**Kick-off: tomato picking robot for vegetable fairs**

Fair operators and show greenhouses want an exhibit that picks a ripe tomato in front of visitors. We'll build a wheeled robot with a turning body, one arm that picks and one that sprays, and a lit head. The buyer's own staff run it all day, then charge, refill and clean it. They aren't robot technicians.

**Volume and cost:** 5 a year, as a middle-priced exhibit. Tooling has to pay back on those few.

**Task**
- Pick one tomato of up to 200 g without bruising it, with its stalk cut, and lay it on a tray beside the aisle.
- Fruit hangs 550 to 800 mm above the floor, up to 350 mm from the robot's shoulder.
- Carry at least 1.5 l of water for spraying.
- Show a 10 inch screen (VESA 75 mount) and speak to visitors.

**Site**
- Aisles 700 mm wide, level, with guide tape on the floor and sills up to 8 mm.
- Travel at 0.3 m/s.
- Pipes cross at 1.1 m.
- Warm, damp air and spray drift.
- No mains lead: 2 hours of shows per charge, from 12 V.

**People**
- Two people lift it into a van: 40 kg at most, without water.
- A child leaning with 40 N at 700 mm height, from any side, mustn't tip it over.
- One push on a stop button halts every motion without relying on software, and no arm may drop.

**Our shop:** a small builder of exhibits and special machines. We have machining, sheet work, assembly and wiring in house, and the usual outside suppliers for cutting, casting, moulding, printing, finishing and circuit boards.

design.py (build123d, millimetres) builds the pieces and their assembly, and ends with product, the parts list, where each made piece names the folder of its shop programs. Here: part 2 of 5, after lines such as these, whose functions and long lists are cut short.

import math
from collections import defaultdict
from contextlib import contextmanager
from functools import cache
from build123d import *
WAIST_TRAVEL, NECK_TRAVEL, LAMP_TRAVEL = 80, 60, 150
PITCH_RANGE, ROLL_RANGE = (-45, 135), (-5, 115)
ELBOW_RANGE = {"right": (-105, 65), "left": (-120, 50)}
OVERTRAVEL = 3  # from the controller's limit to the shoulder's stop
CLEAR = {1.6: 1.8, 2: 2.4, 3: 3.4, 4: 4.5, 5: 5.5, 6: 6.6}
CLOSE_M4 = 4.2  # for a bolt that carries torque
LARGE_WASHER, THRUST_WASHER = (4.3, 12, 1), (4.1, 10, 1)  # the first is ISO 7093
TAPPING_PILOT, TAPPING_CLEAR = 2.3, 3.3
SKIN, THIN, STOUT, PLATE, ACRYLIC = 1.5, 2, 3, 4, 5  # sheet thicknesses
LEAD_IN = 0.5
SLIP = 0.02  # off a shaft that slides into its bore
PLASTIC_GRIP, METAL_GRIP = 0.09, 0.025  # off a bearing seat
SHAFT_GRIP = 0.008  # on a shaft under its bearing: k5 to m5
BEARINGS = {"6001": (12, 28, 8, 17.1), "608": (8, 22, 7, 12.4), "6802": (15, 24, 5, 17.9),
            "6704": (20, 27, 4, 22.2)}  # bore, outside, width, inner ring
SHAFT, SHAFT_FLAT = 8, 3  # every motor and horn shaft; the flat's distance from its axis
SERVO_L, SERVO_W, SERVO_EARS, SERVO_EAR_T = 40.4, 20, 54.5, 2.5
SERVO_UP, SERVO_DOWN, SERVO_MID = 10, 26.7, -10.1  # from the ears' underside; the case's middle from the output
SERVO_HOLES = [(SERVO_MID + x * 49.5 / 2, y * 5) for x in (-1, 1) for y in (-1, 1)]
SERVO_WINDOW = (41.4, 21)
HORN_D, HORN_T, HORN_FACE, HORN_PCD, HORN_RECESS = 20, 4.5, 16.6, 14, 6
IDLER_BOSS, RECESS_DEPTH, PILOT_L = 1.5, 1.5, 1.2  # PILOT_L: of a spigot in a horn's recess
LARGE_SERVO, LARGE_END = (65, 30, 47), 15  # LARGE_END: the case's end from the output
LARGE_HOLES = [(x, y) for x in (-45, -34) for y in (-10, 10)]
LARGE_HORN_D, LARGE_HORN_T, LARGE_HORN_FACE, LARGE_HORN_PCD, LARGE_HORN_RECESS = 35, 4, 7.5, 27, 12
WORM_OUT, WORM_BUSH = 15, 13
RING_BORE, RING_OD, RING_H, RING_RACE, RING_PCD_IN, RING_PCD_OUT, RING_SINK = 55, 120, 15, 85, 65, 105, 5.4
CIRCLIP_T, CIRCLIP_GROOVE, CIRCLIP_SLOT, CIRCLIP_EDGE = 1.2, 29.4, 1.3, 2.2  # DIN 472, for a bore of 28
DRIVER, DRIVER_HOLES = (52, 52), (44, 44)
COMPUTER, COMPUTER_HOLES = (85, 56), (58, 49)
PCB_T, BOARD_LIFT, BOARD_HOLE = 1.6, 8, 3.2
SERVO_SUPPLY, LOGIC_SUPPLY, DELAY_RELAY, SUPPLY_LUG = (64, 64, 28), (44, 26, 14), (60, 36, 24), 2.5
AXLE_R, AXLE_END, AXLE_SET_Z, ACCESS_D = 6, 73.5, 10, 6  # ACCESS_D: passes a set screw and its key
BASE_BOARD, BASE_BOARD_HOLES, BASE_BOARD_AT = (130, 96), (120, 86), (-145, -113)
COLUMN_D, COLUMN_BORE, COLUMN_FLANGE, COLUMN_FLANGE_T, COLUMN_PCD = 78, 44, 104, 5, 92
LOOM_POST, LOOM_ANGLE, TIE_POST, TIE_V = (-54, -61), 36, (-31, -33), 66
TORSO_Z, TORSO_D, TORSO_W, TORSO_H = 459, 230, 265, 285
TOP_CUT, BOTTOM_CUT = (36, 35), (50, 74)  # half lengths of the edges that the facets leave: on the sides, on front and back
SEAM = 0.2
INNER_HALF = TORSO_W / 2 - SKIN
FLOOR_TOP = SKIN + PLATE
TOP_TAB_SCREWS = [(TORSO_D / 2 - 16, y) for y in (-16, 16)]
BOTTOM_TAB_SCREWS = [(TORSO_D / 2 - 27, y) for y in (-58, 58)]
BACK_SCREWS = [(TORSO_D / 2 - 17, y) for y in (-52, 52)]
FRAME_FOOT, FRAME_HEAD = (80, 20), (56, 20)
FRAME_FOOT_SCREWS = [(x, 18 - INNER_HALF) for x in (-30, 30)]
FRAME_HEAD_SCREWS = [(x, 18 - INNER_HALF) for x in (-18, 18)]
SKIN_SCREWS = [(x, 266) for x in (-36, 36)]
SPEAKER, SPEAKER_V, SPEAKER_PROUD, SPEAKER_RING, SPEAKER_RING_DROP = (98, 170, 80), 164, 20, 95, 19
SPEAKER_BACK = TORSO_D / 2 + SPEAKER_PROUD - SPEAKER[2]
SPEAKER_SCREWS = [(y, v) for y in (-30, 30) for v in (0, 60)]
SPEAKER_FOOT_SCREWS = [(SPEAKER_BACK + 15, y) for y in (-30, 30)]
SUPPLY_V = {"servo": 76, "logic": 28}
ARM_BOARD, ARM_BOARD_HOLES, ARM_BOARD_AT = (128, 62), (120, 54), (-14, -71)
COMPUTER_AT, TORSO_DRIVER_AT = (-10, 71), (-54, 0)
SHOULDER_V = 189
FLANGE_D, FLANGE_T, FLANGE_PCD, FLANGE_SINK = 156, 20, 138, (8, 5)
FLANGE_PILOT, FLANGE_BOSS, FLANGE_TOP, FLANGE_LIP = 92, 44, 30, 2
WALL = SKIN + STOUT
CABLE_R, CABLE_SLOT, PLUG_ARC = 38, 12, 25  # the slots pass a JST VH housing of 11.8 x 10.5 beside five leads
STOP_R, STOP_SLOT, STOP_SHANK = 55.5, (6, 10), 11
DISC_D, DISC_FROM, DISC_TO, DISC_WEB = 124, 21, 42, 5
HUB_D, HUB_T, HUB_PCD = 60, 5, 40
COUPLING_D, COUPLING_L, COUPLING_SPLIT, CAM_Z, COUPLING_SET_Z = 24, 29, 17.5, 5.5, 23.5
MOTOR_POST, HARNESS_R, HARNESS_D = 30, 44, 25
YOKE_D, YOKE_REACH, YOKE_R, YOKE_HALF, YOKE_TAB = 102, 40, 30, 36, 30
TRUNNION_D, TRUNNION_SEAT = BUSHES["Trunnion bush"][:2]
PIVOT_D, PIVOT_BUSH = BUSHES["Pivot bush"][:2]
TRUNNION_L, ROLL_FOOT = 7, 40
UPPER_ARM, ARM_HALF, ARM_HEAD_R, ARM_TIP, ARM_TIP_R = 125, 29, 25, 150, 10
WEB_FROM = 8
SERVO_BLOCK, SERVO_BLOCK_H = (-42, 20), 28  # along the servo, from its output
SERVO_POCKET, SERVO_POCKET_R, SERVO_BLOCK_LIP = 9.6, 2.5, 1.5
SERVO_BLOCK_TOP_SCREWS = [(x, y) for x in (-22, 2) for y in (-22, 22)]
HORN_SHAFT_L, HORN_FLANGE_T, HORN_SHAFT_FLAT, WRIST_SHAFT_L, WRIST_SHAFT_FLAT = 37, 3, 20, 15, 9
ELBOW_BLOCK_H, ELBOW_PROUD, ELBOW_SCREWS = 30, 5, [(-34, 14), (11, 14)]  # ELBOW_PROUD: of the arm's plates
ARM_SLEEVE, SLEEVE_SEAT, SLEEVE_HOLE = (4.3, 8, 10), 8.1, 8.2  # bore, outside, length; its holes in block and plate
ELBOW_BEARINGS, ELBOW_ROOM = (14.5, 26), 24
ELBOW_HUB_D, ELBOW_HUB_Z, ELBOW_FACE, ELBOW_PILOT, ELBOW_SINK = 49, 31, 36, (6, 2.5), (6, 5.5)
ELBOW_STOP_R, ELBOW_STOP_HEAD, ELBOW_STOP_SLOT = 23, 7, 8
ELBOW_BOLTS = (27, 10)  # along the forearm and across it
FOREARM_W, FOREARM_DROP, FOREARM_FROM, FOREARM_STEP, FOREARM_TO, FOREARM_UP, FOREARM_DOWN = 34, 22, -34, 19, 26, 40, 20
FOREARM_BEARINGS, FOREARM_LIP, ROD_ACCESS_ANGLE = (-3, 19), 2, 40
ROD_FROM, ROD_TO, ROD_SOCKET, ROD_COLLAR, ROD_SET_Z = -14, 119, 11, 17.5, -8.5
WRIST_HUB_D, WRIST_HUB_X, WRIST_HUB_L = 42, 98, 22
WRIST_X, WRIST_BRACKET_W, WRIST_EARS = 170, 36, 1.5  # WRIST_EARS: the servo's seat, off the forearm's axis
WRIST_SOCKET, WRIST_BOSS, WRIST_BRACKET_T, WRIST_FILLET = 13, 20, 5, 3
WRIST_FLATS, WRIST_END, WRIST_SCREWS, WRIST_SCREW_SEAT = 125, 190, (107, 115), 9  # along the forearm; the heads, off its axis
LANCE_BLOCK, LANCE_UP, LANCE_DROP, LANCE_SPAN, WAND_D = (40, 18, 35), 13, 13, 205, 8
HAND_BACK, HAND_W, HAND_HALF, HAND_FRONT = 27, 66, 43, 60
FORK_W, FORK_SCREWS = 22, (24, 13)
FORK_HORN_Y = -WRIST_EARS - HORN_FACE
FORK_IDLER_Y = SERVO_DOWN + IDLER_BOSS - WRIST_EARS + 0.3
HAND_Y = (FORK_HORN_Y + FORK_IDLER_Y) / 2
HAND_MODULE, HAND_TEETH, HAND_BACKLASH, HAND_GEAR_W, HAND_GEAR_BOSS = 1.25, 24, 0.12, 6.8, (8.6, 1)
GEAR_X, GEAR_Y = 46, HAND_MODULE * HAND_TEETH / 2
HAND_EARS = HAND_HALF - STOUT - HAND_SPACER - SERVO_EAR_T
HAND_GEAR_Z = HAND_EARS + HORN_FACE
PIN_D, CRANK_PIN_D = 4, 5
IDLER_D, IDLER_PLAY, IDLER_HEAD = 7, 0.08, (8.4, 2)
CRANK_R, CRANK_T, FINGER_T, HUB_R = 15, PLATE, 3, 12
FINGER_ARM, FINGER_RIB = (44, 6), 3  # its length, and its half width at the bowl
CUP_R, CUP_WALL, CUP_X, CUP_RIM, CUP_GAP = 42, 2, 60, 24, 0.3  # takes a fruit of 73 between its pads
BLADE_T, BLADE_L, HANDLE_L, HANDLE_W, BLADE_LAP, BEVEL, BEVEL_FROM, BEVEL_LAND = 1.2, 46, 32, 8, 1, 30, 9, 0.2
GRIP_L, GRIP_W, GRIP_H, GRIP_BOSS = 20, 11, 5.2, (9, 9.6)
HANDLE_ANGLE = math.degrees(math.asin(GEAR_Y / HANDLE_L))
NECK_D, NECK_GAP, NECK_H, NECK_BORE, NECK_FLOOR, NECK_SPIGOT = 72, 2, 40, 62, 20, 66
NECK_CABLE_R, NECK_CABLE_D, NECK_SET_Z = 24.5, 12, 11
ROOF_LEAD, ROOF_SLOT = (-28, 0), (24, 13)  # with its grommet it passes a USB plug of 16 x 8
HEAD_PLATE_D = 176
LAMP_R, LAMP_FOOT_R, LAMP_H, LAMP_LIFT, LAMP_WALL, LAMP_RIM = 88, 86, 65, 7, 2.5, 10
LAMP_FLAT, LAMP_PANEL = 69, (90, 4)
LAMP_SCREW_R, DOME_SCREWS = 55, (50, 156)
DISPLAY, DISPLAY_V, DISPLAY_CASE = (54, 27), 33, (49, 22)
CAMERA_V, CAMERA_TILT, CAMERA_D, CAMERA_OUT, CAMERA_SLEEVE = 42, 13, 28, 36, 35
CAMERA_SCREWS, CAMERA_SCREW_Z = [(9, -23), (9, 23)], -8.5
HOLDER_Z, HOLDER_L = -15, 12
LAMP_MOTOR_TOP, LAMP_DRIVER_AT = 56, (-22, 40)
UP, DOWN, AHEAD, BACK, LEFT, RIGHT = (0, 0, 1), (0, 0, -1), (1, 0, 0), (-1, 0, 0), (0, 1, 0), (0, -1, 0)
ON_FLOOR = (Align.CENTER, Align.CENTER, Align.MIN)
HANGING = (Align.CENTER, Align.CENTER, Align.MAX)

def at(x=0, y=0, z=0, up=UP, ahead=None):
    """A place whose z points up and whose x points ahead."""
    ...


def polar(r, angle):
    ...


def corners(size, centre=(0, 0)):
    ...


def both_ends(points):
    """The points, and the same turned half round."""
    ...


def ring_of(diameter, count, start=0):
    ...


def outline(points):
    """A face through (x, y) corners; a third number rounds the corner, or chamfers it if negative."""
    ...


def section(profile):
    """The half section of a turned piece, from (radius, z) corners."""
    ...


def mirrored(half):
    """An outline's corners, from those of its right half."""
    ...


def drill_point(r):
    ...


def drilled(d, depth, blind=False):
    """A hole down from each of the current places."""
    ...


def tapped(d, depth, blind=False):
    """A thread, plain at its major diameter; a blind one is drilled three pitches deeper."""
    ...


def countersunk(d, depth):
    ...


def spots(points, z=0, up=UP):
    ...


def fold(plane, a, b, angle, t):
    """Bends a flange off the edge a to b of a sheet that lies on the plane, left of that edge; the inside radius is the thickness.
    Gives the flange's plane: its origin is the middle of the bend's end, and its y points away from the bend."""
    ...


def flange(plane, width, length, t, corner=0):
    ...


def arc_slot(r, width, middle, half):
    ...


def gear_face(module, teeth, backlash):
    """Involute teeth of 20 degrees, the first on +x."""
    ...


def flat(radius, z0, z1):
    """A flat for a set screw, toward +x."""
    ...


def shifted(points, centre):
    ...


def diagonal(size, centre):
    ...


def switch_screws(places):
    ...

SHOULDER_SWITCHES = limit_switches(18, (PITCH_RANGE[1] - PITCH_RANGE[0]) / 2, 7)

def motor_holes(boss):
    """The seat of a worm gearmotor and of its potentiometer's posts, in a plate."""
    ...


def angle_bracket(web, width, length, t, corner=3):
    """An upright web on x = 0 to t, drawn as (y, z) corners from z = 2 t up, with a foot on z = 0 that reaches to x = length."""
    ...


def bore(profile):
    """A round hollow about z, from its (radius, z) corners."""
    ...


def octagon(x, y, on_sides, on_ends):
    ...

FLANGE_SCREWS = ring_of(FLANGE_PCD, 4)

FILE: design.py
@cache
def make_side_frame():
    """Stands behind a side panel, and carries shoulder and roof."""
    web, low, high = Plane((0, -INNER_HALF, 0), BACK, LEFT), FLOOR_TOP + 2 * STOUT, TORSO_H - 3 * STOUT
    with BuildPart() as frame:
        extrude(web * outline(mirrored([(FRAME_FOOT[0] / 2, low), (FRAME_FOOT[0] / 2, low + 10), (77, 66, 8), (77, SHOULDER_V + 12, 8),
                                        (44, 258), (39, high - 5, 3), (FRAME_HEAD[0] / 2, high)])), STOUT, dir=LEFT)
        flange(fold(web, (-FRAME_FOOT[0] / 2, low), (FRAME_FOOT[0] / 2, low), 90, STOUT), *FRAME_FOOT, STOUT, corner=4)
        flange(fold(web, (FRAME_HEAD[0] / 2, high), (-FRAME_HEAD[0] / 2, high), 90, STOUT), *FRAME_HEAD, STOUT, corner=4)
        with BuildSketch(web):
            with Locations((0, SHOULDER_V)):
                Circle(FLANGE_PILOT / 2 + 0.2)
            with Locations((0, 72)):
                RectangleRounded(80, 56, 15)
        extrude(amount=STOUT, mode=Mode.SUBTRACT)
        with Locations(*[at(u, -INNER_HALF, SHOULDER_V + v, RIGHT) for u, v in FLANGE_SCREWS]):
            drilled(CLEAR[4], STOUT)
        with Locations(*[at(u, -INNER_HALF, v, RIGHT) for u, v in SKIN_SCREWS]):
            tapped(3, STOUT)
        with spots(FRAME_FOOT_SCREWS, FLOOR_TOP + STOUT):
            drilled(CLEAR[4] + 0.5, STOUT)
        with spots(FRAME_HEAD_SCREWS, TORSO_H - STOUT):
            tapped(3, STOUT)
    return frame.part


BACK_PANEL_SCREWS = [(-x, y) for x, y in BACK_SCREWS]
TORSO_BOARD_SCREWS = corners(ARM_BOARD_HOLES, ARM_BOARD_AT) + corners(COMPUTER_HOLES, COMPUTER_AT) + diagonal(DRIVER_HOLES, TORSO_DRIVER_AT)


@cache
def make_torso_floor():
    """Bolted to the column; the boards stand on it."""
    with BuildPart() as floor:
        extrude(outline(octagon(TORSO_D / 2 - 5, INNER_HALF - 0.5, BOTTOM_CUT[0] - 3, BOTTOM_CUT[1] - 1)), PLATE)
        for d, points in ((COLUMN_BORE + 6.2, [(0, 0)]), (CLEAR[5], ring_of(RING_PCD_IN, 4, 45)), (CLEAR[3] + 0.4, BOTTOM_TAB_SCREWS)):
            with spots(points, PLATE):
                drilled(d, PLATE)
        for d, points in ((4, both_ends(FRAME_FOOT_SCREWS) + SPEAKER_FOOT_SCREWS + BACK_PANEL_SCREWS + [TIE_POST]), (3, TORSO_BOARD_SCREWS)):
            with spots(points, PLATE):
                tapped(d, PLATE)
    return floor.part


@cache
def make_torso_roof():
    """Carries the servo block of the neck under it."""
    with BuildPart() as roof:
        extrude(outline(octagon(TORSO_D / 2, INNER_HALF - SEAM, *TOP_CUT)), STOUT)
        for d, points in ((16, [(0, 0)]), (CLEAR[3] + 0.4, both_ends(FRAME_HEAD_SCREWS + TOP_TAB_SCREWS))):
            with spots(points, STOUT):
                drilled(d, STOUT)
        with BuildSketch():
            with Locations(ROOF_LEAD):
                SlotOverall(*ROOF_SLOT, rotation=90)
        extrude(amount=STOUT, mode=Mode.SUBTRACT)
        with spots([(-x, y) for x, y in SERVO_BLOCK_TOP_SCREWS], STOUT):
            countersunk(3, STOUT)
    return roof.part


SPEAKER_V0 = SPEAKER_V - FLOOR_TOP
SUPPLY_SCREWS = {"servo": SERVO_SUPPLY[0] / 2 + 6, "logic": LOGIC_SUPPLY[0] / 2 + 6}


@cache
def make_speaker_bracket():
    """Holds the loudspeaker in front, and both converters behind."""
    with BuildPart() as bracket:
        angle_bracket(mirrored([(42, 2 * STOUT), (42, SPEAKER_V0 + 70, 8)]), 84, 28, STOUT)
        with spots([(x - SPEAKER_BACK + STOUT, y) for x, y in SPEAKER_FOOT_SCREWS], STOUT):
            drilled(CLEAR[4], STOUT)
        with Locations(*[at(0, y, SPEAKER_V0 + v, BACK) for y, v in SPEAKER_SCREWS]):
            drilled(CLEAR[4], STOUT)
        with Locations(*[at(0, side * y, SUPPLY_V[name] - FLOOR_TOP, BACK) for name, y in SUPPLY_SCREWS.items() for side in (-1, 1)]):
            tapped(3, STOUT)
        with Locations(at(0, 0, SPEAKER_V0 - 20, BACK)):
            drilled(24, STOUT)
    return bracket.part


# ======== Shoulder ========

SHOULDER_SEAT = BEARINGS["6001"][1] / 2 - PLASTIC_GRIP / 2
FLANGE_PROFILE = [(SHOULDER_SEAT, -WALL, -LEAD_IN), (FLANGE_PILOT / 2, -WALL, -LEAD_IN), (FLANGE_PILOT / 2, 0),
                  (FLANGE_D / 2, 0, -LEAD_IN), (FLANGE_D / 2, FLANGE_T, 4), (FLANGE_BOSS / 2, FLANGE_T),
                  (FLANGE_BOSS / 2, FLANGE_TOP, -LEAD_IN), (12, FLANGE_TOP), (12, FLANGE_TOP - FLANGE_LIP), (SHOULDER_SEAT, FLANGE_TOP - FLANGE_LIP)]
INNER_BEARING_Z = CIRCLIP_EDGE + CIRCLIP_SLOT - WALL
FLANGE_GROOVE = (CIRCLIP_GROOVE, INNER_BEARING_Z - CIRCLIP_SLOT, INNER_BEARING_Z)
PITCH_HALF = (PITCH_RANGE[1] - PITCH_RANGE[0]) / 2
STOP_HALF = PITCH_HALF + OVERTRAVEL - math.degrees((STOP_SLOT[0] - 4) / 2 / STOP_R)
CABLE_WAY, STOP_WAY = (CABLE_R, CABLE_SLOT, 0, PITCH_HALF), (STOP_R, STOP_SLOT[0], 180, STOP_HALF)


@cache
def make_shoulder_flange():
    """Holds both bearings of the shoulder between a lip and a circlip; one arc slot passes the leads, the other is the stop."""
    with BuildPart() as flange_:
        revolve(section(FLANGE_PROFILE), Axis.Z)
        with spots([(0, 0)], INNER_BEARING_Z):
            drilled(CIRCLIP_GROOVE, CIRCLIP_SLOT)
        extrude(Pos(0, 0, -WALL) * arc_slot(*CABLE_WAY), WALL + FLANGE_T, dir=UP, mode=Mode.SUBTRACT)
        extrude(Pos(0, 0, FLANGE_T) * arc_slot(*STOP_WAY), STOP_SLOT[1], dir=DOWN, mode=Mode.SUBTRACT)
        with spots(FLANGE_SCREWS, FLANGE_T):
            drilled(*FLANGE_SINK)
            drilled(CLEAR[4], FLANGE_T)
        with spots(switch_screws(SHOULDER_SWITCHES), -WALL, DOWN):
            tapped(2, 7, blind=True)
    return flange_.part


DISC_WAY = (CABLE_R, CABLE_SLOT, 0, PLUG_ARC)
DISC_PROFILE = [(HUB_D / 2 + 0.5, DISC_FROM, -LEAD_IN), (DISC_D / 2, DISC_FROM, -LEAD_IN), (DISC_D / 2, DISC_TO, 3),
                (6, DISC_TO), (6, DISC_TO - DISC_WEB, -LEAD_IN), (HUB_D / 2 + 0.5, DISC_TO - DISC_WEB)]


@cache
def make_shoulder_disc():
    """Turns with the arm, over the flange's boss."""
    with BuildPart() as disc:
        revolve(section(DISC_PROFILE), Axis.Z)
        with spots(ring_of(HUB_PCD, 4), DISC_TO):
            drilled(CLEAR[4], DISC_WEB)
        extrude(Pos(0, 0, DISC_FROM) * arc_slot(*DISC_WAY), DISC_TO - DISC_FROM, dir=UP, mode=Mode.SUBTRACT)
        with spots([(-STOP_R, 0)], DISC_TO):
            drilled(CLEAR[4], STOP_SHANK, blind=True)
            tapped(4, DISC_TO - DISC_FROM)
    return disc.part


HUB_Z = DISC_TO - DISC_WEB - HUB_T
SHOULDER_SHAFT_END = -WALL - COUPLING_SPLIT + 1.5
SHOULDER_SHAFT_PROFILE = [(0, SHOULDER_SHAFT_END), (6 - SLIP / 2, SHOULDER_SHAFT_END, -LEAD_IN), (6 - SLIP / 2, INNER_BEARING_Z),
                          (6 + SHAFT_GRIP / 2, INNER_BEARING_Z + 1), (6 + SHAFT_GRIP / 2, FLANGE_TOP - FLANGE_LIP),
                          (8, FLANGE_TOP - FLANGE_LIP), (8, HUB_Z),
                          (HUB_D / 2, HUB_Z, -LEAD_IN), (HUB_D / 2, HUB_Z + HUB_T, -LEAD_IN),
                          (5.95, HUB_Z + HUB_T), (5.95, DISC_TO + 4, -LEAD_IN), (0, DISC_TO + 4)]
SHOULDER_FLAT = (5, SHOULDER_SHAFT_END, -WALL - 1)


@cache
def make_shoulder_shaft():
    """Runs in the flange; disc and yoke are screwed to its hub."""
    with BuildPart() as shaft:
        revolve(section(SHOULDER_SHAFT_PROFILE), Axis.Z)
        flat(*SHOULDER_FLAT)
        with spots(ring_of(HUB_PCD, 4), HUB_Z + HUB_T):
            tapped(4, HUB_T)
    return shaft.part


def sleeve_profile(bearing, length):
    r = BEARINGS[bearing][1] / 2
    return [(r - 2, 0), (r - 0.1, 0, -0.3), (r - 0.1, length, -0.3), (r - 2, length)]


def inner_sleeve_profile(bearing, length):
    """Its ends meet only the inner rings; its collar keeps it in line, 0.4 clear of the outer spacer, until the shaft comes."""
    inside, outside, _, shoulder = BEARINGS[bearing]
    r, end, collar = inside / 2 + 0.1, shoulder / 2, outside / 2 - 2.4
    belt = [(end, length / 2 - 2), (collar, length / 2 - 2), (collar, length / 2 + 2), (end, length / 2 + 2)] if collar > end + 0.3 else []
    return [(r, 0, -0.2), (end, 0), *belt, (end, length), (r, length, -0.2)]


SHOULDER_SPAN = FLANGE_TOP - FLANGE_LIP - INNER_BEARING_Z - 2 * BEARINGS["6001"][2]
SHOULDER_SPACER_PROFILE, SHOULDER_SLEEVE_PROFILE = sleeve_profile("6001", SHOULDER_SPAN), inner_sleeve_profile("6001", SHOULDER_SPAN)


@cache
def make_shoulder_inner_spacer():
    """Between the inner rings of a shoulder's bearings: it hands the force that presses the shaft in on to the anvil, past the balls."""
    with BuildPart() as spacer:
        revolve(section(SHOULDER_SLEEVE_PROFILE), Axis.Z)
    return spacer.part


@cache
def make_shoulder_spacer():
    """Between the outer rings of a shoulder's bearings."""
    with BuildPart() as spacer:
        revolve(section(SHOULDER_SPACER_PROFILE), Axis.Z)
    return spacer.part


COUPLING_NOSE = WALL + INNER_BEARING_Z  # through the circlip, to the inner ring
COUPLING_PROFILE = [(6, -COUPLING_NOSE, -LEAD_IN), (8.3, -COUPLING_NOSE), (8.3, 1), (COUPLING_D / 2, 1, -LEAD_IN),
                    (COUPLING_D / 2, COUPLING_L, -LEAD_IN), (SHAFT / 2, COUPLING_L, -LEAD_IN),
                    (SHAFT / 2, COUPLING_SPLIT + drill_point(2)), (6, COUPLING_SPLIT)]


@cache
def make_shoulder_coupling():
    """Joins motor and shoulder shaft; its cap screw trips the limit switches."""
    with BuildPart() as coupling:
        revolve(section(COUPLING_PROFILE), Axis.Z)
        for d, z, angle in ((4, CAM_Z, 0), (5, CAM_Z + 7, 0), (5, COUPLING_SET_Z, 90)):
            with Locations(Rot(0, 0, angle) * at(COUPLING_D / 2, 0, z, AHEAD)):
                tapped(d, COUPLING_D / 2)
    return coupling.part


MOTOR_PLATE_SCREWS, HUB_SCREWS = ring_of(FLANGE_PCD, 4, 45), ring_of(HUB_PCD, 4, 45)


@cache
def make_shoulder_motor_plate():
    """Stands on four standoffs behind the flange."""
    tip = FLANGE_PCD / 2 + 12
    with BuildPart() as plate:
        extrude(outline([(*corner, 7) for corner in ring_of(2 * tip, 4, 45)]), PLATE)
        motor_holes(WORM_BUSH + 0.4)
        with spots(MOTOR_PLATE_SCREWS, PLATE):
            drilled(CLEAR[4], PLATE)
        with spots([polar(HARNESS_R, a) for a in (-45, 45)], PLATE):
            drilled(HARNESS_D, PLATE)
    return plate.part


@cache
def make_yoke_disc():
    """Takes the tabs of both cheeks; the leads of either arm leave through one of its two slots."""
    with BuildPart() as disc:
        with BuildSketch():
            Circle(YOKE_D / 2)
            with GridLocations(2 * YOKE_HALF + ACRYLIC, 0, 2, 1):
                Rectangle(ACRYLIC + 0.4, YOKE_TAB + 0.4, mode=Mode.SUBTRACT)
        extrude(amount=ACRYLIC)
        for middle in (-45 - PLUG_ARC / 2, PLUG_ARC / 2 - 135):
            extrude(arc_slot(CABLE_R, CABLE_SLOT, middle, PLUG_ARC / 2), ACRYLIC, dir=UP, mode=Mode.SUBTRACT)
        for d, points in ((12.2, [(0, 0)]), (CLEAR[4], HUB_SCREWS)):
            with spots(points, ACRYLIC):
                drilled(d, ACRYLIC)
    return disc.part


def yoke_cheek(hole):
    root, tab = YOKE_REACH, YOKE_REACH + ACRYLIC - SEAM
    extrude(outline(mirrored([(YOKE_R, -YOKE_R, YOKE_R), (YOKE_R, root), (YOKE_TAB / 2, root), (YOKE_TAB / 2, tab, -LEAD_IN)])), ACRYLIC)
    with spots([(0, 0)], ACRYLIC):
        drilled(hole, ACRYLIC)


@cache
def make_trunnion_cheek(seat=TRUNNION_SEAT):
    """The yoke's cheek on the side of the roll servo's horn, with the seat of the trunnion's bush."""
    with BuildPart() as cheek:
        yoke_cheek(seat)
    return cheek.part


@cache
def make_pivot_cheek():
    """The yoke's other cheek, with the seat of a plain bush."""
    with BuildPart() as cheek:
        yoke_cheek(PIVOT_BUSH)
    return cheek.part


def servo_window(corner):
    return Pos(SERVO_MID, 0) * outline(mirrored([(SERVO_WINDOW[0] / 2, side * SERVO_WINDOW[1] / 2, corner) for side in (-1, 1)]))


ROLL_WEB = ARM_HALF - LARGE_HORN_FACE + STOUT  # the bracket's outer face, from the yoke's middle
ROLL_SERVO = at(STOUT, 0, YOKE_REACH, BACK, RIGHT)


@cache
def make_roll_bracket():
    """Holds the roll servo inside the yoke; the leads pass under its sloping edge."""
    half, top, reach = ROLL_FOOT / 2, YOKE_REACH + LARGE_SERVO[1] / 2, LARGE_SERVO[0] - LARGE_END
    with BuildPart() as bracket:
        angle_bracket([(half, 2 * STOUT), (half, 10), (reach, 24, 4), (reach, top, 4), (half + 2, top, 4),
                       (half + 2, 19, 15), (-half, 19, 4), (-half, 2 * STOUT)], ROLL_FOOT, ROLL_WEB + half, STOUT, corner=5)
        with Locations(*[ROLL_SERVO * Pos(*hole, STOUT) for hole in LARGE_HOLES]):
            drilled(CLEAR[3], STOUT)
        with spots(shifted(HUB_SCREWS, (ROLL_WEB, 0)), STOUT):
            drilled(CLEAR[4], STOUT)
    return bracket.part


TRUNNION_PROFILE = [(0, -ACRYLIC - PILOT_L), (LARGE_HORN_RECESS / 2 - SLIP, -ACRYLIC - PILOT_L, -0.3), (LARGE_HORN_RECESS / 2 - SLIP, 0),
                    (TRUNNION_D / 2 - SLIP, 0, -LEAD_IN), (TRUNNION_D / 2 - SLIP, TRUNNION_L, -LEAD_IN), (0, TRUNNION_L)]
HORN_HOLES, LARGE_HORN_HOLES = ring_of(HORN_PCD, 4), ring_of(LARGE_HORN_PCD, 6)


@cache
def make_trunnion():
    """Centred in the roll servo's horn, it clamps the arm's plate to that horn and runs in the cheek's bush."""
    with BuildPart() as trunnion:
        revolve(section(TRUNNION_PROFILE), Axis.Z)
        with spots(LARGE_HORN_HOLES, TRUNNION_L):
            drilled(CLEAR[3], TRUNNION_L)
    return trunnion.part


# ======== Arms ========

ARM_PLATE_SCREWS = [(z - ARM_HEAD_R - ELBOW_PROUD, -UPPER_ARM - x) for x, z in ELBOW_SCREWS]


def arm_plate():
    """x is inboard, y up the arm, from the roll axis."""
    r, tip, neck = ARM_HEAD_R, 2 * ARM_TIP_R - ARM_HEAD_R, (5, -52)
    chin = polar(r, -32)
    edges = [Edge.make_three_point_arc((-r, 0), (0, r), chin),
             Edge.make_three_point_arc(chin, (10.6, -32), neck), Edge.make_line(neck, (tip, -ARM_TIP)),
             Edge.make_three_point_arc((tip, -ARM_TIP), (tip - ARM_TIP_R, -ARM_TIP - ARM_TIP_R), (-r, -ARM_TIP)),
             Edge.make_line((-r, -ARM_TIP), (-r, 0))]
    extrude(Face(Wire(edges)), ACRYLIC, dir=UP)
    with spots(ARM_PLATE_SCREWS, ACRYLIC):
        drilled(SLEEVE_HOLE, ACRYLIC)


@cache
def make_horn_plate():
    """The upper arm's driven side."""
    with BuildPart() as plate:
        arm_plate()
        for d, points in ((LARGE_HORN_RECESS + 0.2, [(0, 0)]), (CLEAR[3], LARGE_HORN_HOLES)):
            with spots(points, ACRYLIC):
                drilled(d, ACRYLIC)
    return plate.part


@cache
def make_pivot_plate():
    """The upper arm's idle side, with the seat of a plain bush."""
    with BuildPart() as plate:
        arm_plate()
        with spots([(0, 0)], ACRYLIC):
            drilled(PIVOT_BUSH, ACRYLIC)
    return plate.part


WEB_L = UPPER_ARM + SERVO_BLOCK[0] - SEAM - WEB_FROM


@cache
def make_arm_web():
    """Cemented between the two sides of an upper arm."""
    with BuildPart() as web:
        Box(2 * ARM_HALF, WEB_L, STOUT, align=ON_FLOOR)
    return web.part


def servo_pocket(z):
    """Room for a servo's lid and its four threads, up from z."""
    extrude(Pos(0, 0, z) * servo_window(SERVO_POCKET_R), SERVO_POCKET, mode=Mode.SUBTRACT)
    with spots(SERVO_HOLES, z, DOWN):
        tapped(3, 9, blind=True)


SERVO_BLOCK_OUTLINE = [(SERVO_BLOCK[0], -ARM_HALF, 2), (SERVO_BLOCK[1], -ARM_HALF, 5), (SERVO_BLOCK[1], ARM_HALF, 5), (SERVO_BLOCK[0], ARM_HALF, 2)]
SERVO_BLOCK_SEAT = BEARINGS["608"][1] - PLASTIC_GRIP
SERVO_BLOCK_FLOOR = SERVO_BLOCK_H - BEARINGS["608"][2]
HORN_ROOM, SERVO_BLOCK_BORE = HORN_D + 2, 18


@cache
def make_servo_block():
    """Holds the neck's servo, and a bearing for the shaft on its horn."""
    lip, seat = SERVO_BLOCK_FLOOR - SERVO_BLOCK_LIP, SERVO_BLOCK_SEAT / 2
    with BuildPart() as block:
        extrude(outline(SERVO_BLOCK_OUTLINE), SERVO_BLOCK_H)
        servo_pocket(0)
        bore([(0, 0), (HORN_ROOM / 2, 0), (HORN_ROOM / 2, lip), (SERVO_BLOCK_BORE / 2, lip), (SERVO_BLOCK_BORE / 2, SERVO_BLOCK_FLOOR),
              (seat, SERVO_BLOCK_FLOOR), (seat, SERVO_BLOCK_H - LEAD_IN), (seat + LEAD_IN, SERVO_BLOCK_H), (0, SERVO_BLOCK_H)])
        with spots(SERVO_BLOCK_TOP_SCREWS, SERVO_BLOCK_H):
            tapped(3, 8, blind=True)
    return block.part


HORN_PILOT = [(0, -PILOT_L), (HORN_RECESS / 2 - SLIP, -PILOT_L, -0.3), (HORN_RECESS / 2 - SLIP, 0)]


def horn_shaft_profile(length):
    r = (SHAFT - SLIP) / 2
    return [*HORN_PILOT, (HORN_D / 2, 0, -0.3), (HORN_D / 2, HORN_FLANGE_T, -0.3), (r, HORN_FLANGE_T), (r, length, -LEAD_IN), (0, length)]


def horn_shaft(length, flat_length):
    """Centred in a servo's disc horn and screwed to it: four M3 on 14. It is a sliding fit, so nothing is pressed through the servo."""
    revolve(section(horn_shaft_profile(length)), Axis.Z)
    flat(SHAFT_FLAT, length - flat_length, length)
    with spots(HORN_HOLES, HORN_FLANGE_T):
        drilled(CLEAR[3], HORN_FLANGE_T)


@cache
def make_horn_shaft():
    """Turns the neck."""
    with BuildPart() as shaft:
        horn_shaft(HORN_SHAFT_L, HORN_SHAFT_FLAT)
    return shaft.part


@cache
def make_wrist_shaft():
    """Turns the forearm's rod."""
    with BuildPart() as shaft:
        horn_shaft(WRIST_SHAFT_L, WRIST_SHAFT_FLAT)
    return shaft.part


ELBOW_BLOCK_SEAT = BEARINGS["6704"][1] - PLASTIC_GRIP
HORN_Z = HORN_FACE - SERVO_EAR_T  # in a block
SLEEVE_SUNK = ARM_SLEEVE[2] - ACRYLIC
ELBOW_STOPS = {side: polar(ELBOW_STOP_R, 180 - sign * sum(ELBOW_RANGE[side]) / 2) for side, sign in (("right", 1), ("left", -1))}
ELBOW_HALF = (ELBOW_RANGE["right"][1] - ELBOW_RANGE["right"][0]) / 2
ELBOW_WAY = (ELBOW_STOP_R, ELBOW_STOP_SLOT, 180, ELBOW_HALF - math.degrees((ELBOW_STOP_SLOT - ELBOW_STOP_HEAD) / 2 / ELBOW_STOP_R))

@cache
def make_elbow_block():
    """Holds the elbow's servo, the two bearings that carry the forearm, and the stop screw, which has a hole for either arm."""
    seat, floor = ELBOW_BLOCK_SEAT / 2, ELBOW_BEARINGS[0]
    with BuildPart() as block:
        extrude(outline(SERVO_BLOCK_OUTLINE), ELBOW_BLOCK_H)
        servo_pocket(0)
        bore([(0, 0), (ELBOW_ROOM / 2, 0), (ELBOW_ROOM / 2, floor), (seat, floor),
              (seat, ELBOW_BLOCK_H - LEAD_IN), (seat + LEAD_IN, ELBOW_BLOCK_H), (0, ELBOW_BLOCK_H)])
        with Locations(*[at(x, side * ARM_HALF, z, (0, side, 0)) for x, z in ELBOW_SCREWS for side in (-1, 1)]):
            drilled(SLEEVE_SEAT, SLEEVE_SUNK)
            with Locations((0, 0, -SLEEVE_SUNK)):
                tapped(4, 10, blind=True)
        with spots(ELBOW_STOPS.values(), ELBOW_BLOCK_H):
            tapped(4, 11, blind=True)
    return block.part


ELBOW_SPAN = ELBOW_BEARINGS[1] - ELBOW_BEARINGS[0] - BEARINGS["6704"][2]
ELBOW_SPACER_PROFILE, ELBOW_SLEEVE_PROFILE = sleeve_profile("6704", ELBOW_SPAN), inner_sleeve_profile("6704", ELBOW_SPAN)


@cache
def make_elbow_inner_spacer():
    """Between the inner rings of an elbow's bearings; it backs the first while the hub is pressed in."""
    with BuildPart() as spacer:
        revolve(section(ELBOW_SLEEVE_PROFILE), Axis.Z)
    return spacer.part


@cache
def make_elbow_spacer():
    """Between the outer rings of an elbow's bearings."""
    with BuildPart() as spacer:
        revolve(section(ELBOW_SPACER_PROFILE), Axis.Z)
    return spacer.part


HUB_SEAT, HUB_COLLAR, HUB_PILOT = (BEARINGS["6704"][0] + SHAFT_GRIP) / 2, BEARINGS["6704"][3] / 2, ELBOW_PILOT[0] / 2 - SLIP
ELBOW_HUB_PROFILE = [*[(r, z + HORN_Z, *corner) for r, z, *corner in HORN_PILOT], (HUB_SEAT, HORN_Z, -0.3),
                     (HUB_SEAT, ELBOW_BLOCK_H), (HUB_COLLAR, ELBOW_BLOCK_H), (HUB_COLLAR, ELBOW_HUB_Z),
                     (ELBOW_HUB_D / 2, ELBOW_HUB_Z, -0.3), (ELBOW_HUB_D / 2, ELBOW_FACE, -0.3), (HUB_PILOT, ELBOW_FACE),
                     (HUB_PILOT, ELBOW_FACE + ELBOW_PILOT[1], -LEAD_IN), (0, ELBOW_FACE + ELBOW_PILOT[1])]


@cache
def make_elbow_hub():
    """Is pressed into its bearings first; the servo's horn is then screwed to it from outside, and forearm or lance bolted to its flange.
    The ends of the notch in its rim meet the stop screw, so a forearm without power doesn't hang on the servo's own end."""
    with BuildPart() as hub:
        revolve(section(ELBOW_HUB_PROFILE), Axis.Z)
        extrude(Pos(0, 0, ELBOW_HUB_Z) * arc_slot(*ELBOW_WAY), ELBOW_FACE - ELBOW_HUB_Z, dir=UP, mode=Mode.SUBTRACT)
        with spots(HORN_HOLES, ELBOW_FACE):
            drilled(*ELBOW_SINK)
            drilled(CLEAR[3], ELBOW_FACE - HORN_Z)
        with spots(corners(ELBOW_BOLTS[::-1]), ELBOW_FACE):
            tapped(4, ELBOW_FACE - ELBOW_HUB_Z)
    return hub.part


FOREARM_SEAT = BEARINGS["6802"][1] - PLASTIC_GRIP
FOREARM_MOUTH = FOREARM_SEAT + 1.05
FOREARM_OUTLINE = [(FOREARM_DOWN, -FOREARM_W / 2, 9), (FOREARM_DOWN, FOREARM_W / 2, 9),
                   (-FOREARM_UP - 1, FOREARM_W / 2, 6), (-FOREARM_UP - 1, -FOREARM_W / 2, 6)]
FOREARM_NOSE, FOREARM_BORE = FOREARM_W - 2, 20


@cache
def make_forearm_block():
    """Holds the roll servo and the rod's bearings. z runs along the forearm from the elbow's axis, x away from that axis."""
    seat, lip = FOREARM_SEAT / 2, FOREARM_TO - FOREARM_LIP
    with BuildPart() as block:
        extrude(Pos(0, 0, FOREARM_FROM) * outline(FOREARM_OUTLINE), FOREARM_STEP - FOREARM_FROM, dir=UP)
        with Locations((0, 0, FOREARM_STEP)):
            Cylinder(FOREARM_NOSE / 2, FOREARM_TO - FOREARM_STEP, align=ON_FLOOR)
        servo_pocket(FOREARM_FROM)
        bore([(0, FOREARM_FROM), (FOREARM_MOUTH / 2, FOREARM_FROM), (FOREARM_MOUTH / 2, FOREARM_BEARINGS[0] - 1),
              (seat, FOREARM_BEARINGS[0] - 1), (seat, lip), (FOREARM_BORE / 2, lip), (FOREARM_BORE / 2, FOREARM_TO), (0, FOREARM_TO)])
        with Locations(at(-FOREARM_DROP, -FOREARM_W / 2, 0, RIGHT)):
            drilled(ELBOW_PILOT[0], FOREARM_W)
        with Locations(*[at(x - FOREARM_DROP, -FOREARM_W / 2, z, RIGHT) for z, x in corners(ELBOW_BOLTS)]):
            drilled(CLOSE_M4, FOREARM_W)
        with Locations(Rot(0, 0, ROD_ACCESS_ANGLE) * at(FOREARM_UP, 0, ROD_SET_Z, AHEAD)):  # to the rod's set screw
            drilled(ACCESS_D, FOREARM_UP)
    return block.part


FOREARM_SPAN = FOREARM_BEARINGS[1] - FOREARM_BEARINGS[0] - BEARINGS["6802"][2]
FOREARM_SPACER_PROFILE, FOREARM_SLEEVE_PROFILE = sleeve_profile("6802", FOREARM_SPAN), inner_sleeve_profile("6802", FOREARM_SPAN)


@cache
def make_forearm_inner_spacer():
    """Between the inner rings of the forearm's bearings; it backs the first while the rod is pressed in."""
    with BuildPart() as spacer:
        revolve(section(FOREARM_SLEEVE_PROFILE), Axis.Z)
    return spacer.part


@cache
def make_forearm_spacer():
    """Between the outer rings of the forearm's bearings."""
    with BuildPart() as spacer:
        revolve(section(FOREARM_SPACER_PROFILE), Axis.Z)
    return spacer.part


ROD_TIP, ROD_SEAT = WRIST_SOCKET / 2 - SLIP, (BEARINGS["6802"][0] + SHAFT_GRIP) / 2
ROD_PROFILE = [(0, ROD_FROM + ROD_SOCKET + drill_point(SHAFT / 2)), (SHAFT / 2, ROD_FROM + ROD_SOCKET), (SHAFT / 2, ROD_FROM, -LEAD_IN),
               (ROD_COLLAR / 2, ROD_FROM, -0.3), (ROD_COLLAR / 2, FOREARM_BEARINGS[0]),
               (ROD_SEAT, FOREARM_BEARINGS[0]), (ROD_SEAT, FOREARM_TO - 1), (7.3, FOREARM_TO),
               (7.3, WRIST_HUB_X), (ROD_TIP, WRIST_HUB_X), (ROD_TIP, ROD_TO, -LEAD_IN), (0, ROD_TO)]


@cache
def make_forearm_rod():
    """Rolls the wrist. Its collar keeps it in its bearings and takes the wrist shaft; its tip is screwed in the wrist bracket's socket."""
    with BuildPart() as rod:
        revolve(section(ROD_PROFILE), Axis.Z)
        with Locations(*[at(ROD_TIP, 0, z, AHEAD) for z in WRIST_SCREWS]):
            tapped(3, 8.5, blind=True)
        with Locations(at(0, -ROD_COLLAR / 2, ROD_SET_Z, RIGHT)):
            tapped(4, ROD_COLLAR / 2)
    return rod.part


WRIST_HUB_PROFILE = [(WRIST_BOSS / 2, 0, -LEAD_IN), (15, 0, -1), (15, 5), (WRIST_HUB_D / 2, 5, -1.5),
                     (WRIST_HUB_D / 2, WRIST_HUB_L, -1), (WRIST_BOSS / 2, WRIST_HUB_L)]


@cache
def make_wrist_hub():
    """Sleeves the wrist bracket's socket, whose screws go in through its side."""
    with BuildPart() as hub:
        revolve(section(WRIST_HUB_PROFILE), Axis.Z)
        with Locations(*[at(WRIST_HUB_D / 2, 0, z - WRIST_HUB_X, AHEAD) for z in WRIST_SCREWS]):
            drilled(ACCESS_D, WRIST_HUB_D / 2)
    return hub.part


WRIST_ROOT = WRIST_HUB_X + WRIST_HUB_L
WRIST_SERVO = at(-WRIST_EARS, 0, WRIST_X, BACK, UP)
WRIST_FACES = {1: WRIST_BRACKET_T - WRIST_EARS, -1: WRIST_EARS}  # off the axis, toward +x and -x
WRIST_BRACKET_PROFILE = [(0, WRIST_ROOT + drill_point(WRIST_SOCKET / 2)), (WRIST_SOCKET / 2, WRIST_ROOT), (WRIST_SOCKET / 2, WRIST_HUB_X, -0.3),
                         (WRIST_BOSS / 2 - 0.05, WRIST_HUB_X, -LEAD_IN), (WRIST_BOSS / 2 - 0.05, WRIST_ROOT),
                         (WRIST_BRACKET_W / 2, WRIST_FLATS + WRIST_FILLET), (WRIST_BRACKET_W / 2, WRIST_END, 10), (0, WRIST_END)]


@cache
def make_wrist_bracket():
    """Holds the wrist's pitch servo, and takes the rod's whole round tip in its socket; z runs along the forearm.
    The 61 N of a stalled roll servo on the hand give 70 MPa at the root and 135 beside the window."""
    with BuildPart() as bracket:
        revolve(section(WRIST_BRACKET_PROFILE), Axis.Z)
        for side, face in WRIST_FACES.items():
            extrude(section([(side * face, WRIST_FLATS, WRIST_FILLET), (side * WRIST_BRACKET_W, WRIST_FLATS),
                             (side * WRIST_BRACKET_W, WRIST_END + 1), (side * face, WRIST_END + 1)]), WRIST_BRACKET_W, both=True, mode=Mode.SUBTRACT)
        extrude(WRIST_SERVO * servo_window(SERVO_POCKET_R), WRIST_BRACKET_T, dir=AHEAD, mode=Mode.SUBTRACT)
        with Locations(*[WRIST_SERVO * Pos(*hole) for hole in SERVO_HOLES]):
            tapped(3, WRIST_BRACKET_T)
        with Locations(*[at(WRIST_BOSS / 2, 0, z, AHEAD) for z in WRIST_SCREWS]):
            drilled(ACCESS_D, WRIST_BOSS / 2 - WRIST_SCREW_SEAT)
            drilled(CLEAR[3], WRIST_BOSS / 2)
    return bracket.part


@cache
def make_lance_block():
    """Holds the spray wand; the bolts of the rear one go on into the elbow's hub."""
    length, width, height = LANCE_BLOCK
    with BuildPart() as block:
        with Locations((0, 0, LANCE_UP)):
            Box(length, width, height, align=HANGING)
        with Locations(at(length / 2, 0, -LANCE_DROP, AHEAD)):
            drilled(WAND_D + 0.1, length)
        with Locations(*[at(x, width / 2, z, LEFT) for x, z in corners(ELBOW_BOLTS)]):
            drilled(CLOSE_M4, width)
        with Locations(at(z=LANCE_UP - height, up=DOWN)):
            tapped(3, height - LANCE_UP - LANCE_DROP)
    return block.part


@cache
def make_lance_plate():
    """One of the two sides of the lance."""
    half, low = LANCE_BLOCK[0] / 2, LANCE_UP - LANCE_BLOCK[2]
    with BuildPart() as plate:
        extrude(outline([(-half, low, 3), (LANCE_SPAN + half, low, 3), (LANCE_SPAN + half, LANCE_UP, 3), (LANCE_SPAN - half, LANCE_UP),
                         (LANCE_SPAN - 2 * half, 1), (2 * half, 1), (half, LANCE_UP), (-half, LANCE_UP, 3)]), STOUT)
        with spots([(0, 0), (LANCE_SPAN, 0)], STOUT):
            drilled(ELBOW_PILOT[0] + 0.2, STOUT)
        with spots(corners(ELBOW_BOLTS) + corners(ELBOW_BOLTS, (LANCE_SPAN, 0)), STOUT):
            drilled(CLEAR[4], STOUT)
    return plate.part


# ======== Hand ========

@cache
def make_wrist_fork():
    """Hangs the hand on the pitch servo's horn and idler."""
    web, ends = Plane((HAND_BACK, 0, 0), RIGHT, BACK), (FORK_HORN_Y + THIN, FORK_IDLER_Y - THIN)
    with BuildPart() as fork:
        extrude(web * outline([(-y, z * FORK_W / 2) for y, z in zip((ends[0], ends[1], ends[1], ends[0]), (-1, -1, 1, 1))]), THIN, dir=BACK)
        for y, side in zip(ends, (1, -1)):
            flange(fold(web, (-y, -side * FORK_W / 2), (-y, side * FORK_W / 2), 90, THIN),
                   FORK_W, HAND_BACK - 2 * THIN + FORK_W / 2, THIN, corner=FORK_W / 2)
        with Locations(*[at(x, FORK_HORN_Y, z, LEFT) for x, z in HORN_HOLES]):
            drilled(CLEAR[3], THIN)
        with Locations(at(0, FORK_IDLER_Y, 0, RIGHT)):
            drilled(PIN_D + 0.2, THIN)
        with Locations(*[at(HAND_BACK, y, z, AHEAD) for y, z in corners(FORK_SCREWS, (HAND_Y, 0))]):
            drilled(CLEAR[3], THIN)
    return fork.part


HAND_SERVO = at(GEAR_X, -GEAR_Y, HAND_EARS, UP, RIGHT)


@cache
def make_hand_bracket():
    """Half of the hand: a servo hangs under its shelf, and two gears turn on top."""
    back, high = Plane((HAND_BACK, 0, 0), LEFT, AHEAD), HAND_HALF - 2 * STOUT
    with BuildPart() as bracket:
        extrude(back * outline(mirrored([(HAND_W / 2, SEAM, 2), (HAND_W / 2, high)])), STOUT, dir=AHEAD)
        flange(fold(back, (HAND_W / 2, high), (-HAND_W / 2, high), 90, STOUT), HAND_W, HAND_FRONT - HAND_BACK - 2 * STOUT, STOUT, corner=4)
        with BuildSketch(back):
            with Locations((0, 27)):
                SlotOverall(30, 6)
            with Locations((-24, 18), (24, 18)):
                SlotOverall(20, 5, rotation=90)
        extrude(amount=STOUT, mode=Mode.SUBTRACT)
        with Locations(*[at(HAND_BACK, y, z, BACK) for y, z in corners(FORK_SCREWS)[1::2]]):
            tapped(3, STOUT)
        with spots([(GEAR_X, -GEAR_Y)], HAND_HALF):
            drilled(HORN_ROOM, STOUT)
        with spots([(GEAR_X, GEAR_Y)], HAND_HALF):
            drilled(CLOSE_M4, STOUT)
        with Locations(*[HAND_SERVO * Pos(*hole, HAND_HALF - HAND_EARS) for hole in SERVO_HOLES]):
            tapped(3, STOUT)
    return bracket.part


HAND_TIP = HAND_MODULE * (HAND_TEETH + 2) / 2
HALF_TOOTH = 180 / HAND_TEETH
HAND_GEAR_PROFILE = [(IDLER_D / 2, 0), (HAND_TIP, 0), (HAND_TIP, HAND_GEAR_W), (HAND_GEAR_BOSS[0] / 2, HAND_GEAR_W),
                     (HAND_GEAR_BOSS[0] / 2, HAND_GEAR_W + HAND_GEAR_BOSS[1], -0.2), (IDLER_D / 2, HAND_GEAR_W + HAND_GEAR_BOSS[1])]


@cache
def make_hand_gear():
    """On a horn it is screwed through its plain holes; as an idler it uses its threads. Its boss centres crank or finger."""
    with BuildPart() as gear:
        extrude(gear_face(HAND_MODULE, HAND_TEETH, HAND_BACKLASH), HAND_GEAR_W, dir=UP)
        revolve(section([(0, HAND_GEAR_W), *HAND_GEAR_PROFILE[3:5], (0, HAND_GEAR_PROFILE[5][1])]), Axis.Z)
        with spots([(0, 0)], HAND_GEAR_W + HAND_GEAR_BOSS[1]):
            drilled(IDLER_D, HAND_GEAR_W + HAND_GEAR_BOSS[1])
        with spots(ring_of(HORN_PCD, 2, 90), HAND_GEAR_W):
            drilled(CLEAR[3], HAND_GEAR_W)
        with spots(ring_of(HORN_PCD, 2, HALF_TOOTH), HAND_GEAR_W):
            tapped(3, HAND_GEAR_W)
    return gear.part


def make_scissors_gear():
    """The same gear in hard anodised aluminium, which bears the strong servo's stall."""
    return make_hand_gear()


IDLER_Z = HAND_HALF + THRUST_WASHER[2]
IDLER_L = HAND_GEAR_Z + HAND_GEAR_W + HAND_GEAR_BOSS[1] + 0.1 - IDLER_Z
IDLER_TOP, IDLER_R = IDLER_L + IDLER_HEAD[1], (IDLER_D - IDLER_PLAY) / 2
IDLER_PROFILE = [(0, 0), (IDLER_R, 0, -0.1), (IDLER_R, IDLER_L), (IDLER_HEAD[0] / 2, IDLER_L), (IDLER_HEAD[0] / 2, IDLER_TOP, -0.3), (0, IDLER_TOP)]


@cache
def make_idler_pin():
    """An M4 from under the shelf draws it onto a hard washer with 3.3 kN. The seat stays shut to 3.8 N m; stalled scissors give 2.8."""
    with BuildPart() as pin:
        revolve(section(IDLER_PROFILE), Axis.Z)
        with spots([(-IDLER_D, 0), (IDLER_D, 0)], IDLER_L):  # flats for a spanner
            Box(IDLER_D, IDLER_HEAD[0], IDLER_HEAD[1], align=ON_FLOOR, mode=Mode.SUBTRACT)
        with Locations(at(up=DOWN)):
            tapped(4, IDLER_TOP)
    return pin.part


def hub_holes(t):
    """Where a crank or finger sits on its gear."""
    for d, points in ((HAND_GEAR_BOSS[0] + 0.2, [(0, 0)]), (CLEAR[3], ring_of(HORN_PCD, 2, 90))):
        with spots(points, t):
            drilled(d, t)


@cache
def make_crank():
    """Swings one grip of the scissors."""
    with BuildPart() as crank:
        with BuildSketch():
            Circle(HUB_R)
            with Locations((CRANK_R / 2, 0)):
                SlotCenterToCenter(CRANK_R, GRIP_W)
        extrude(amount=CRANK_T)
        hub_holes(CRANK_T)
        with spots([(CRANK_R, 0)], CRANK_T):
            tapped(3, CRANK_T)
    return crank.part


def finger(side):
    """Half of a bowl on an arm; z points down, and the bowl opens toward side times +y."""
    centre, (end, half) = Vector(CUP_X, side * GEAR_Y, -CUP_RIM), FINGER_ARM
    with BuildPart() as part:
        with BuildSketch():
            Circle(HUB_R)
            Polygon((0, -HUB_R), (end, -half), (end, half), (0, HUB_R), align=None)
        extrude(amount=FINGER_T)
        with Locations((HAND_TIP + 2, 0, 0)):  # ribs on both faces
            Box(end - HAND_TIP - 2, 2 * half, FINGER_RIB, align=(Align.MIN, Align.CENTER, Align.MAX))
        with Locations((half, 0, FINGER_T)):
            Box(end - half, half, FINGER_RIB, align=(Align.MIN, Align.CENTER, Align.MIN))
        with Locations(centre):
            Sphere(CUP_R, rotation=(0, 90, 0))
            Sphere(CUP_R - CUP_WALL, rotation=(0, 90, 0), mode=Mode.SUBTRACT)
        split(bisect_by=Plane(centre, z_dir=UP))
        split(bisect_by=Plane(centre - Vector(0, side * CUP_GAP, 0), z_dir=(0, -side, 0)))
        hub_holes(FINGER_T)
    return part.part


@cache
def make_left_finger():
    return finger(1)


@cache
def make_right_finger():
    return finger(-1)


def handle_plane(z):
    """x runs along a blade's handle, from its pin toward the pivot."""
    return Plane(Rot(0, 0, HANDLE_ANGLE) * Pos(-HANDLE_L, 0, z))


@cache
def make_blade(ground=True):
    """From the pivot, as it lies when shut; its flat side, z = 0, runs on the other blade."""
    rise = (BLADE_T - BEVEL_LAND) / math.tan(math.radians(BEVEL))
    with BuildPart() as blade:
        with BuildSketch(handle_plane(0)):
            with Locations((HANDLE_L / 2, 0)):
                SlotCenterToCenter(HANDLE_L, HANDLE_W)
        with BuildSketch():
            Circle(6.5)
            Polygon((0, -BLADE_LAP), (BLADE_L, -BLADE_LAP), (BLADE_L, 1.5), (BLADE_L * 0.6, 5), (0, 6.5), align=None)
        extrude(amount=BLADE_T)
        if ground:
            extrude(Plane.YZ.offset(BEVEL_FROM) * outline([(-BLADE_LAP, BEVEL_LAND), (rise - BLADE_LAP, BLADE_T), (-BLADE_LAP, BLADE_T)]),
                    BLADE_L, dir=AHEAD, mode=Mode.SUBTRACT)
        for d, place in ((PIN_D, at(z=BLADE_T)), (CRANK_PIN_D, handle_plane(BLADE_T))):
            with Locations(place):
                drilled(d + 0.2, BLADE_T)
    return blade.part


@cache
def make_blade_grip():
    """Glued over a blade's handle; its boss turns on the crank pin, and lifts it over the crank's screws."""
    with BuildPart() as grip:
        extrude(Pos(0, 0, -GRIP_H / 2) * outline([(-GRIP_W / 2, -GRIP_W / 2, GRIP_W / 2), (GRIP_L, -GRIP_W / 2, 1.5),
                                                  (GRIP_L, GRIP_W / 2, 1.5), (-GRIP_W / 2, GRIP_W / 2, GRIP_W / 2)]), GRIP_H, dir=UP)
        Cylinder(GRIP_BOSS[0] / 2, GRIP_BOSS[1])
        with BuildSketch(Plane.XY.offset(-0.1)):
            with Locations((GRIP_L / 2, 0)):
                SlotCenterToCenter(GRIP_L + 0.1, HANDLE_W + 0.2)
        extrude(amount=BLADE_T + 0.2, mode=Mode.SUBTRACT)
        with spots([(0, 0)], GRIP_BOSS[1] / 2):
            drilled(CRANK_PIN_D + 0.2, GRIP_BOSS[1])
    return grip.part


# ======== Head ========

NECK_PROFILE = [(SHAFT / 2, -STOUT, -LEAD_IN), (6, -STOUT), (6, NECK_GAP), (NECK_D / 2, NECK_GAP, -LEAD_IN),
                (NECK_D / 2, NECK_H), (NECK_SPIGOT / 2 - 0.1, NECK_H), (NECK_SPIGOT / 2 - 0.1, NECK_H + PLATE, -0.3),
                (NECK_BORE / 2, NECK_H + PLATE), (NECK_BORE / 2, NECK_FLOOR), (SHAFT / 2, NECK_FLOOR)]
NECK_WAY = (NECK_CABLE_R, NECK_CABLE_D, 180, NECK_TRAVEL)


@cache
def make_neck():
    """Sits on the shaft of the neck servo; the head's leads pass through its arc slot."""
    with BuildPart() as neck:
        revolve(section(NECK_PROFILE), Axis.Z)
        extrude(Pos(0, 0, NECK_GAP) * arc_slot(*NECK_WAY), NECK_FLOOR - NECK_GAP, dir=UP, mode=Mode.SUBTRACT)
        with Locations(Rot(0, 0, 90) * at(NECK_D / 2, 0, NECK_SET_Z, AHEAD)):
            drilled(CLEAR[4], NECK_D / 2 - 16, blind=True)
            tapped(4, NECK_D / 2)
    return neck.part


LAMP_SCREWS = ring_of(2 * LAMP_SCREW_R, 3, 60)


@cache
def make_head_plate():
    """Cemented on the neck; the lamp stands on it."""
    with BuildPart() as plate:
        with BuildSketch():
            Circle(HEAD_PLATE_D / 2)
            Circle(NECK_SPIGOT / 2 + 0.1, mode=Mode.SUBTRACT)
        extrude(amount=PLATE)
        with spots(LAMP_SCREWS, PLATE):
            drilled(TAPPING_CLEAR, PLATE)
    return plate.part


CAMERA = Pos(LAMP_R + 4, 0, CAMERA_V) * Rot(0, CAMERA_TILT, 0) * at(up=AHEAD, ahead=UP)
CAMERA_CLAMP = at(CAMERA_D / 2 + 9.5, 0, -HOLDER_L / 2, AHEAD)
DISPLAY_SEAT = at(0, -LAMP_FLAT - LAMP_PANEL[1], DISPLAY_V, RIGHT)
LAMP_DRIVER_SCREWS = [(LAMP_DRIVER_AT[0] + x, LAMP_DRIVER_AT[1]) for x in (-17, 17)]
LAMP_FLOOR = LAMP_LIFT + LAMP_WALL


@cache
def make_lamp_housing():
    """The head under its dome: camera in front, display in the right flat, and a pedestal for the lamp motor."""
    ledge, (panel_w, proud) = LAMP_H - LAMP_RIM, LAMP_PANEL
    with BuildPart() as housing:
        revolve(section([(0, LAMP_LIFT), (LAMP_FOOT_R, LAMP_LIFT, 2), (LAMP_R, LAMP_H), (0, LAMP_H)]), Axis.Z)
        for side in (-1, 1):
            with Locations((0, side * (LAMP_FLAT + 20), ledge)):
                Box(2 * LAMP_R, 40, ledge, align=HANGING, mode=Mode.SUBTRACT)
            extrude(outline(mirrored([(panel_w / 2, side * (LAMP_FLAT - LAMP_WALL)), (panel_w / 2 + proud, side * LAMP_FLAT),
                                      (panel_w / 2, side * (LAMP_FLAT + proud))])), ledge, dir=UP)
            with Locations(*[(x, side * (LAMP_FLAT + proud + 1), ledge - 3) for x in (-panel_w / 2 + 2, panel_w / 2 - 2)]):  # ribs under the ledge
                Box(2, 3, 4, align=ON_FLOOR)
        room = Solid.revolve(section([(0, LAMP_FLOOR), (LAMP_FOOT_R - LAMP_WALL, LAMP_FLOOR), (LAMP_R - LAMP_WALL, LAMP_H), (0, LAMP_H)]),
                             360, Axis.Z)
        add(room.cut(*[Solid.make_box(2 * LAMP_R, 40, ledge + LAMP_WALL, Plane((-LAMP_R, y, 0)))
                       for y in (LAMP_FLAT - LAMP_WALL, LAMP_WALL - LAMP_FLAT - 40)]), mode=Mode.SUBTRACT)
        with spots(corners(DOME_SCREWS), ledge):  # bosses, pedestal and ways
            Cylinder(4.5, LAMP_RIM, align=ON_FLOOR)
        with spots(LAMP_SCREWS):
            Cylinder(4.5, 16, align=ON_FLOOR)
        with spots(LAMP_DRIVER_SCREWS, LAMP_LIFT):
            Cylinder(3.5, 13, align=ON_FLOOR)
        with Locations((0, 0, LAMP_LIFT)):
            Box(17, 15, LAMP_MOTOR_TOP + 2 - LAMP_LIFT, align=ON_FLOOR)
            Box(12.5, 10.5, LAMP_MOTOR_TOP - LAMP_LIFT, align=ON_FLOOR, mode=Mode.SUBTRACT)
        with Locations(CAMERA):
            Cylinder(CAMERA_SLEEVE / 2, -HOLDER_Z, align=HANGING)
        with Locations(*[CAMERA * Pos(*screw, CAMERA_SCREW_Z) for screw in CAMERA_SCREWS]):
            Cylinder(3.2, CAMERA_SCREW_Z - HOLDER_Z, align=HANGING)
            drilled(TAPPING_CLEAR, CAMERA_SCREW_Z - HOLDER_Z)
        with Locations(CAMERA * Pos(0, 0, 5)):
            drilled(CAMERA_D + 0.4, 33)
        with Locations(DISPLAY_SEAT):
            Box(DISPLAY_CASE[0] + 0.5, DISPLAY_CASE[1] + 0.5, 2 * (proud + LAMP_WALL + 1), mode=Mode.SUBTRACT)
        with spots(corners(DOME_SCREWS), LAMP_H):
            drilled(TAPPING_CLEAR, LAMP_RIM)
        with spots(LAMP_SCREWS, 0, DOWN):
            drilled(TAPPING_PILOT, 13)
        with spots(LAMP_DRIVER_SCREWS, LAMP_LIFT + 13):
            drilled(TAPPING_PILOT, 10)
        for d, points in ((4.4, [(0, 0)]), (CLEAR[1.6], [(-4.5, 0), (4.5, 0)])):
            with spots(points, LAMP_MOTOR_TOP + 2):
                drilled(d, 2)
        with Locations(at(0, 7.5, 24, LEFT)):
            drilled(6, 4)
        with spots([(-NECK_CABLE_R + 2, 0)], LAMP_FLOOR):
            drilled(20, LAMP_WALL)
    return housing.part


@cache
def make_camera_holder():
    """Screwed behind the housing's wall; its third screw clamps the camera once that is turned upright."""
    with BuildPart() as holder:
        with BuildSketch():
            Circle(CAMERA_SLEEVE / 2)
            with Locations((CAMERA_SCREWS[0][0], 0)):
                SlotCenterToCenter(math.dist(*CAMERA_SCREWS), 7, rotation=90)
            Circle(CAMERA_D / 2 + 0.2, mode=Mode.SUBTRACT)
        extrude(amount=-HOLDER_L)
        with spots(CAMERA_SCREWS):
            drilled(TAPPING_PILOT, HOLDER_L)
        with Locations(CAMERA_CLAMP * Pos(0, 0, -1)):
            Cylinder(4, 7, align=HANGING)
            drilled(TAPPING_PILOT, 10)
    return holder.part


# ======== Circuit boards ========

def bare_board(size, holes, d=BOARD_HOLE):
    with BuildPart() as board:
        with BuildSketch():
            Rectangle(*size)
            with Locations(*holes):
                Circle(d / 2, mode=Mode.SUBTRACT)
        extrude(amount=PCB_T)
    return board.part


@cache
def make_base_board():
    return bare_board(BASE_BOARD, corners(BASE_BOARD_HOLES))


@cache
def make_arm_board():
    return bare_board(ARM_BOARD, corners(ARM_BOARD_HOLES))


# ======== Standard parts ========

SCREW_STANDARDS = {"Cap": "ISO4762", "Button": "ISO7380", "Sunk": "ISO10642", "Pan": "ISO7045", "Set": "ISO4026",
                   "Hexagon": "ISO4017", "Tapping": "TAPPING"}
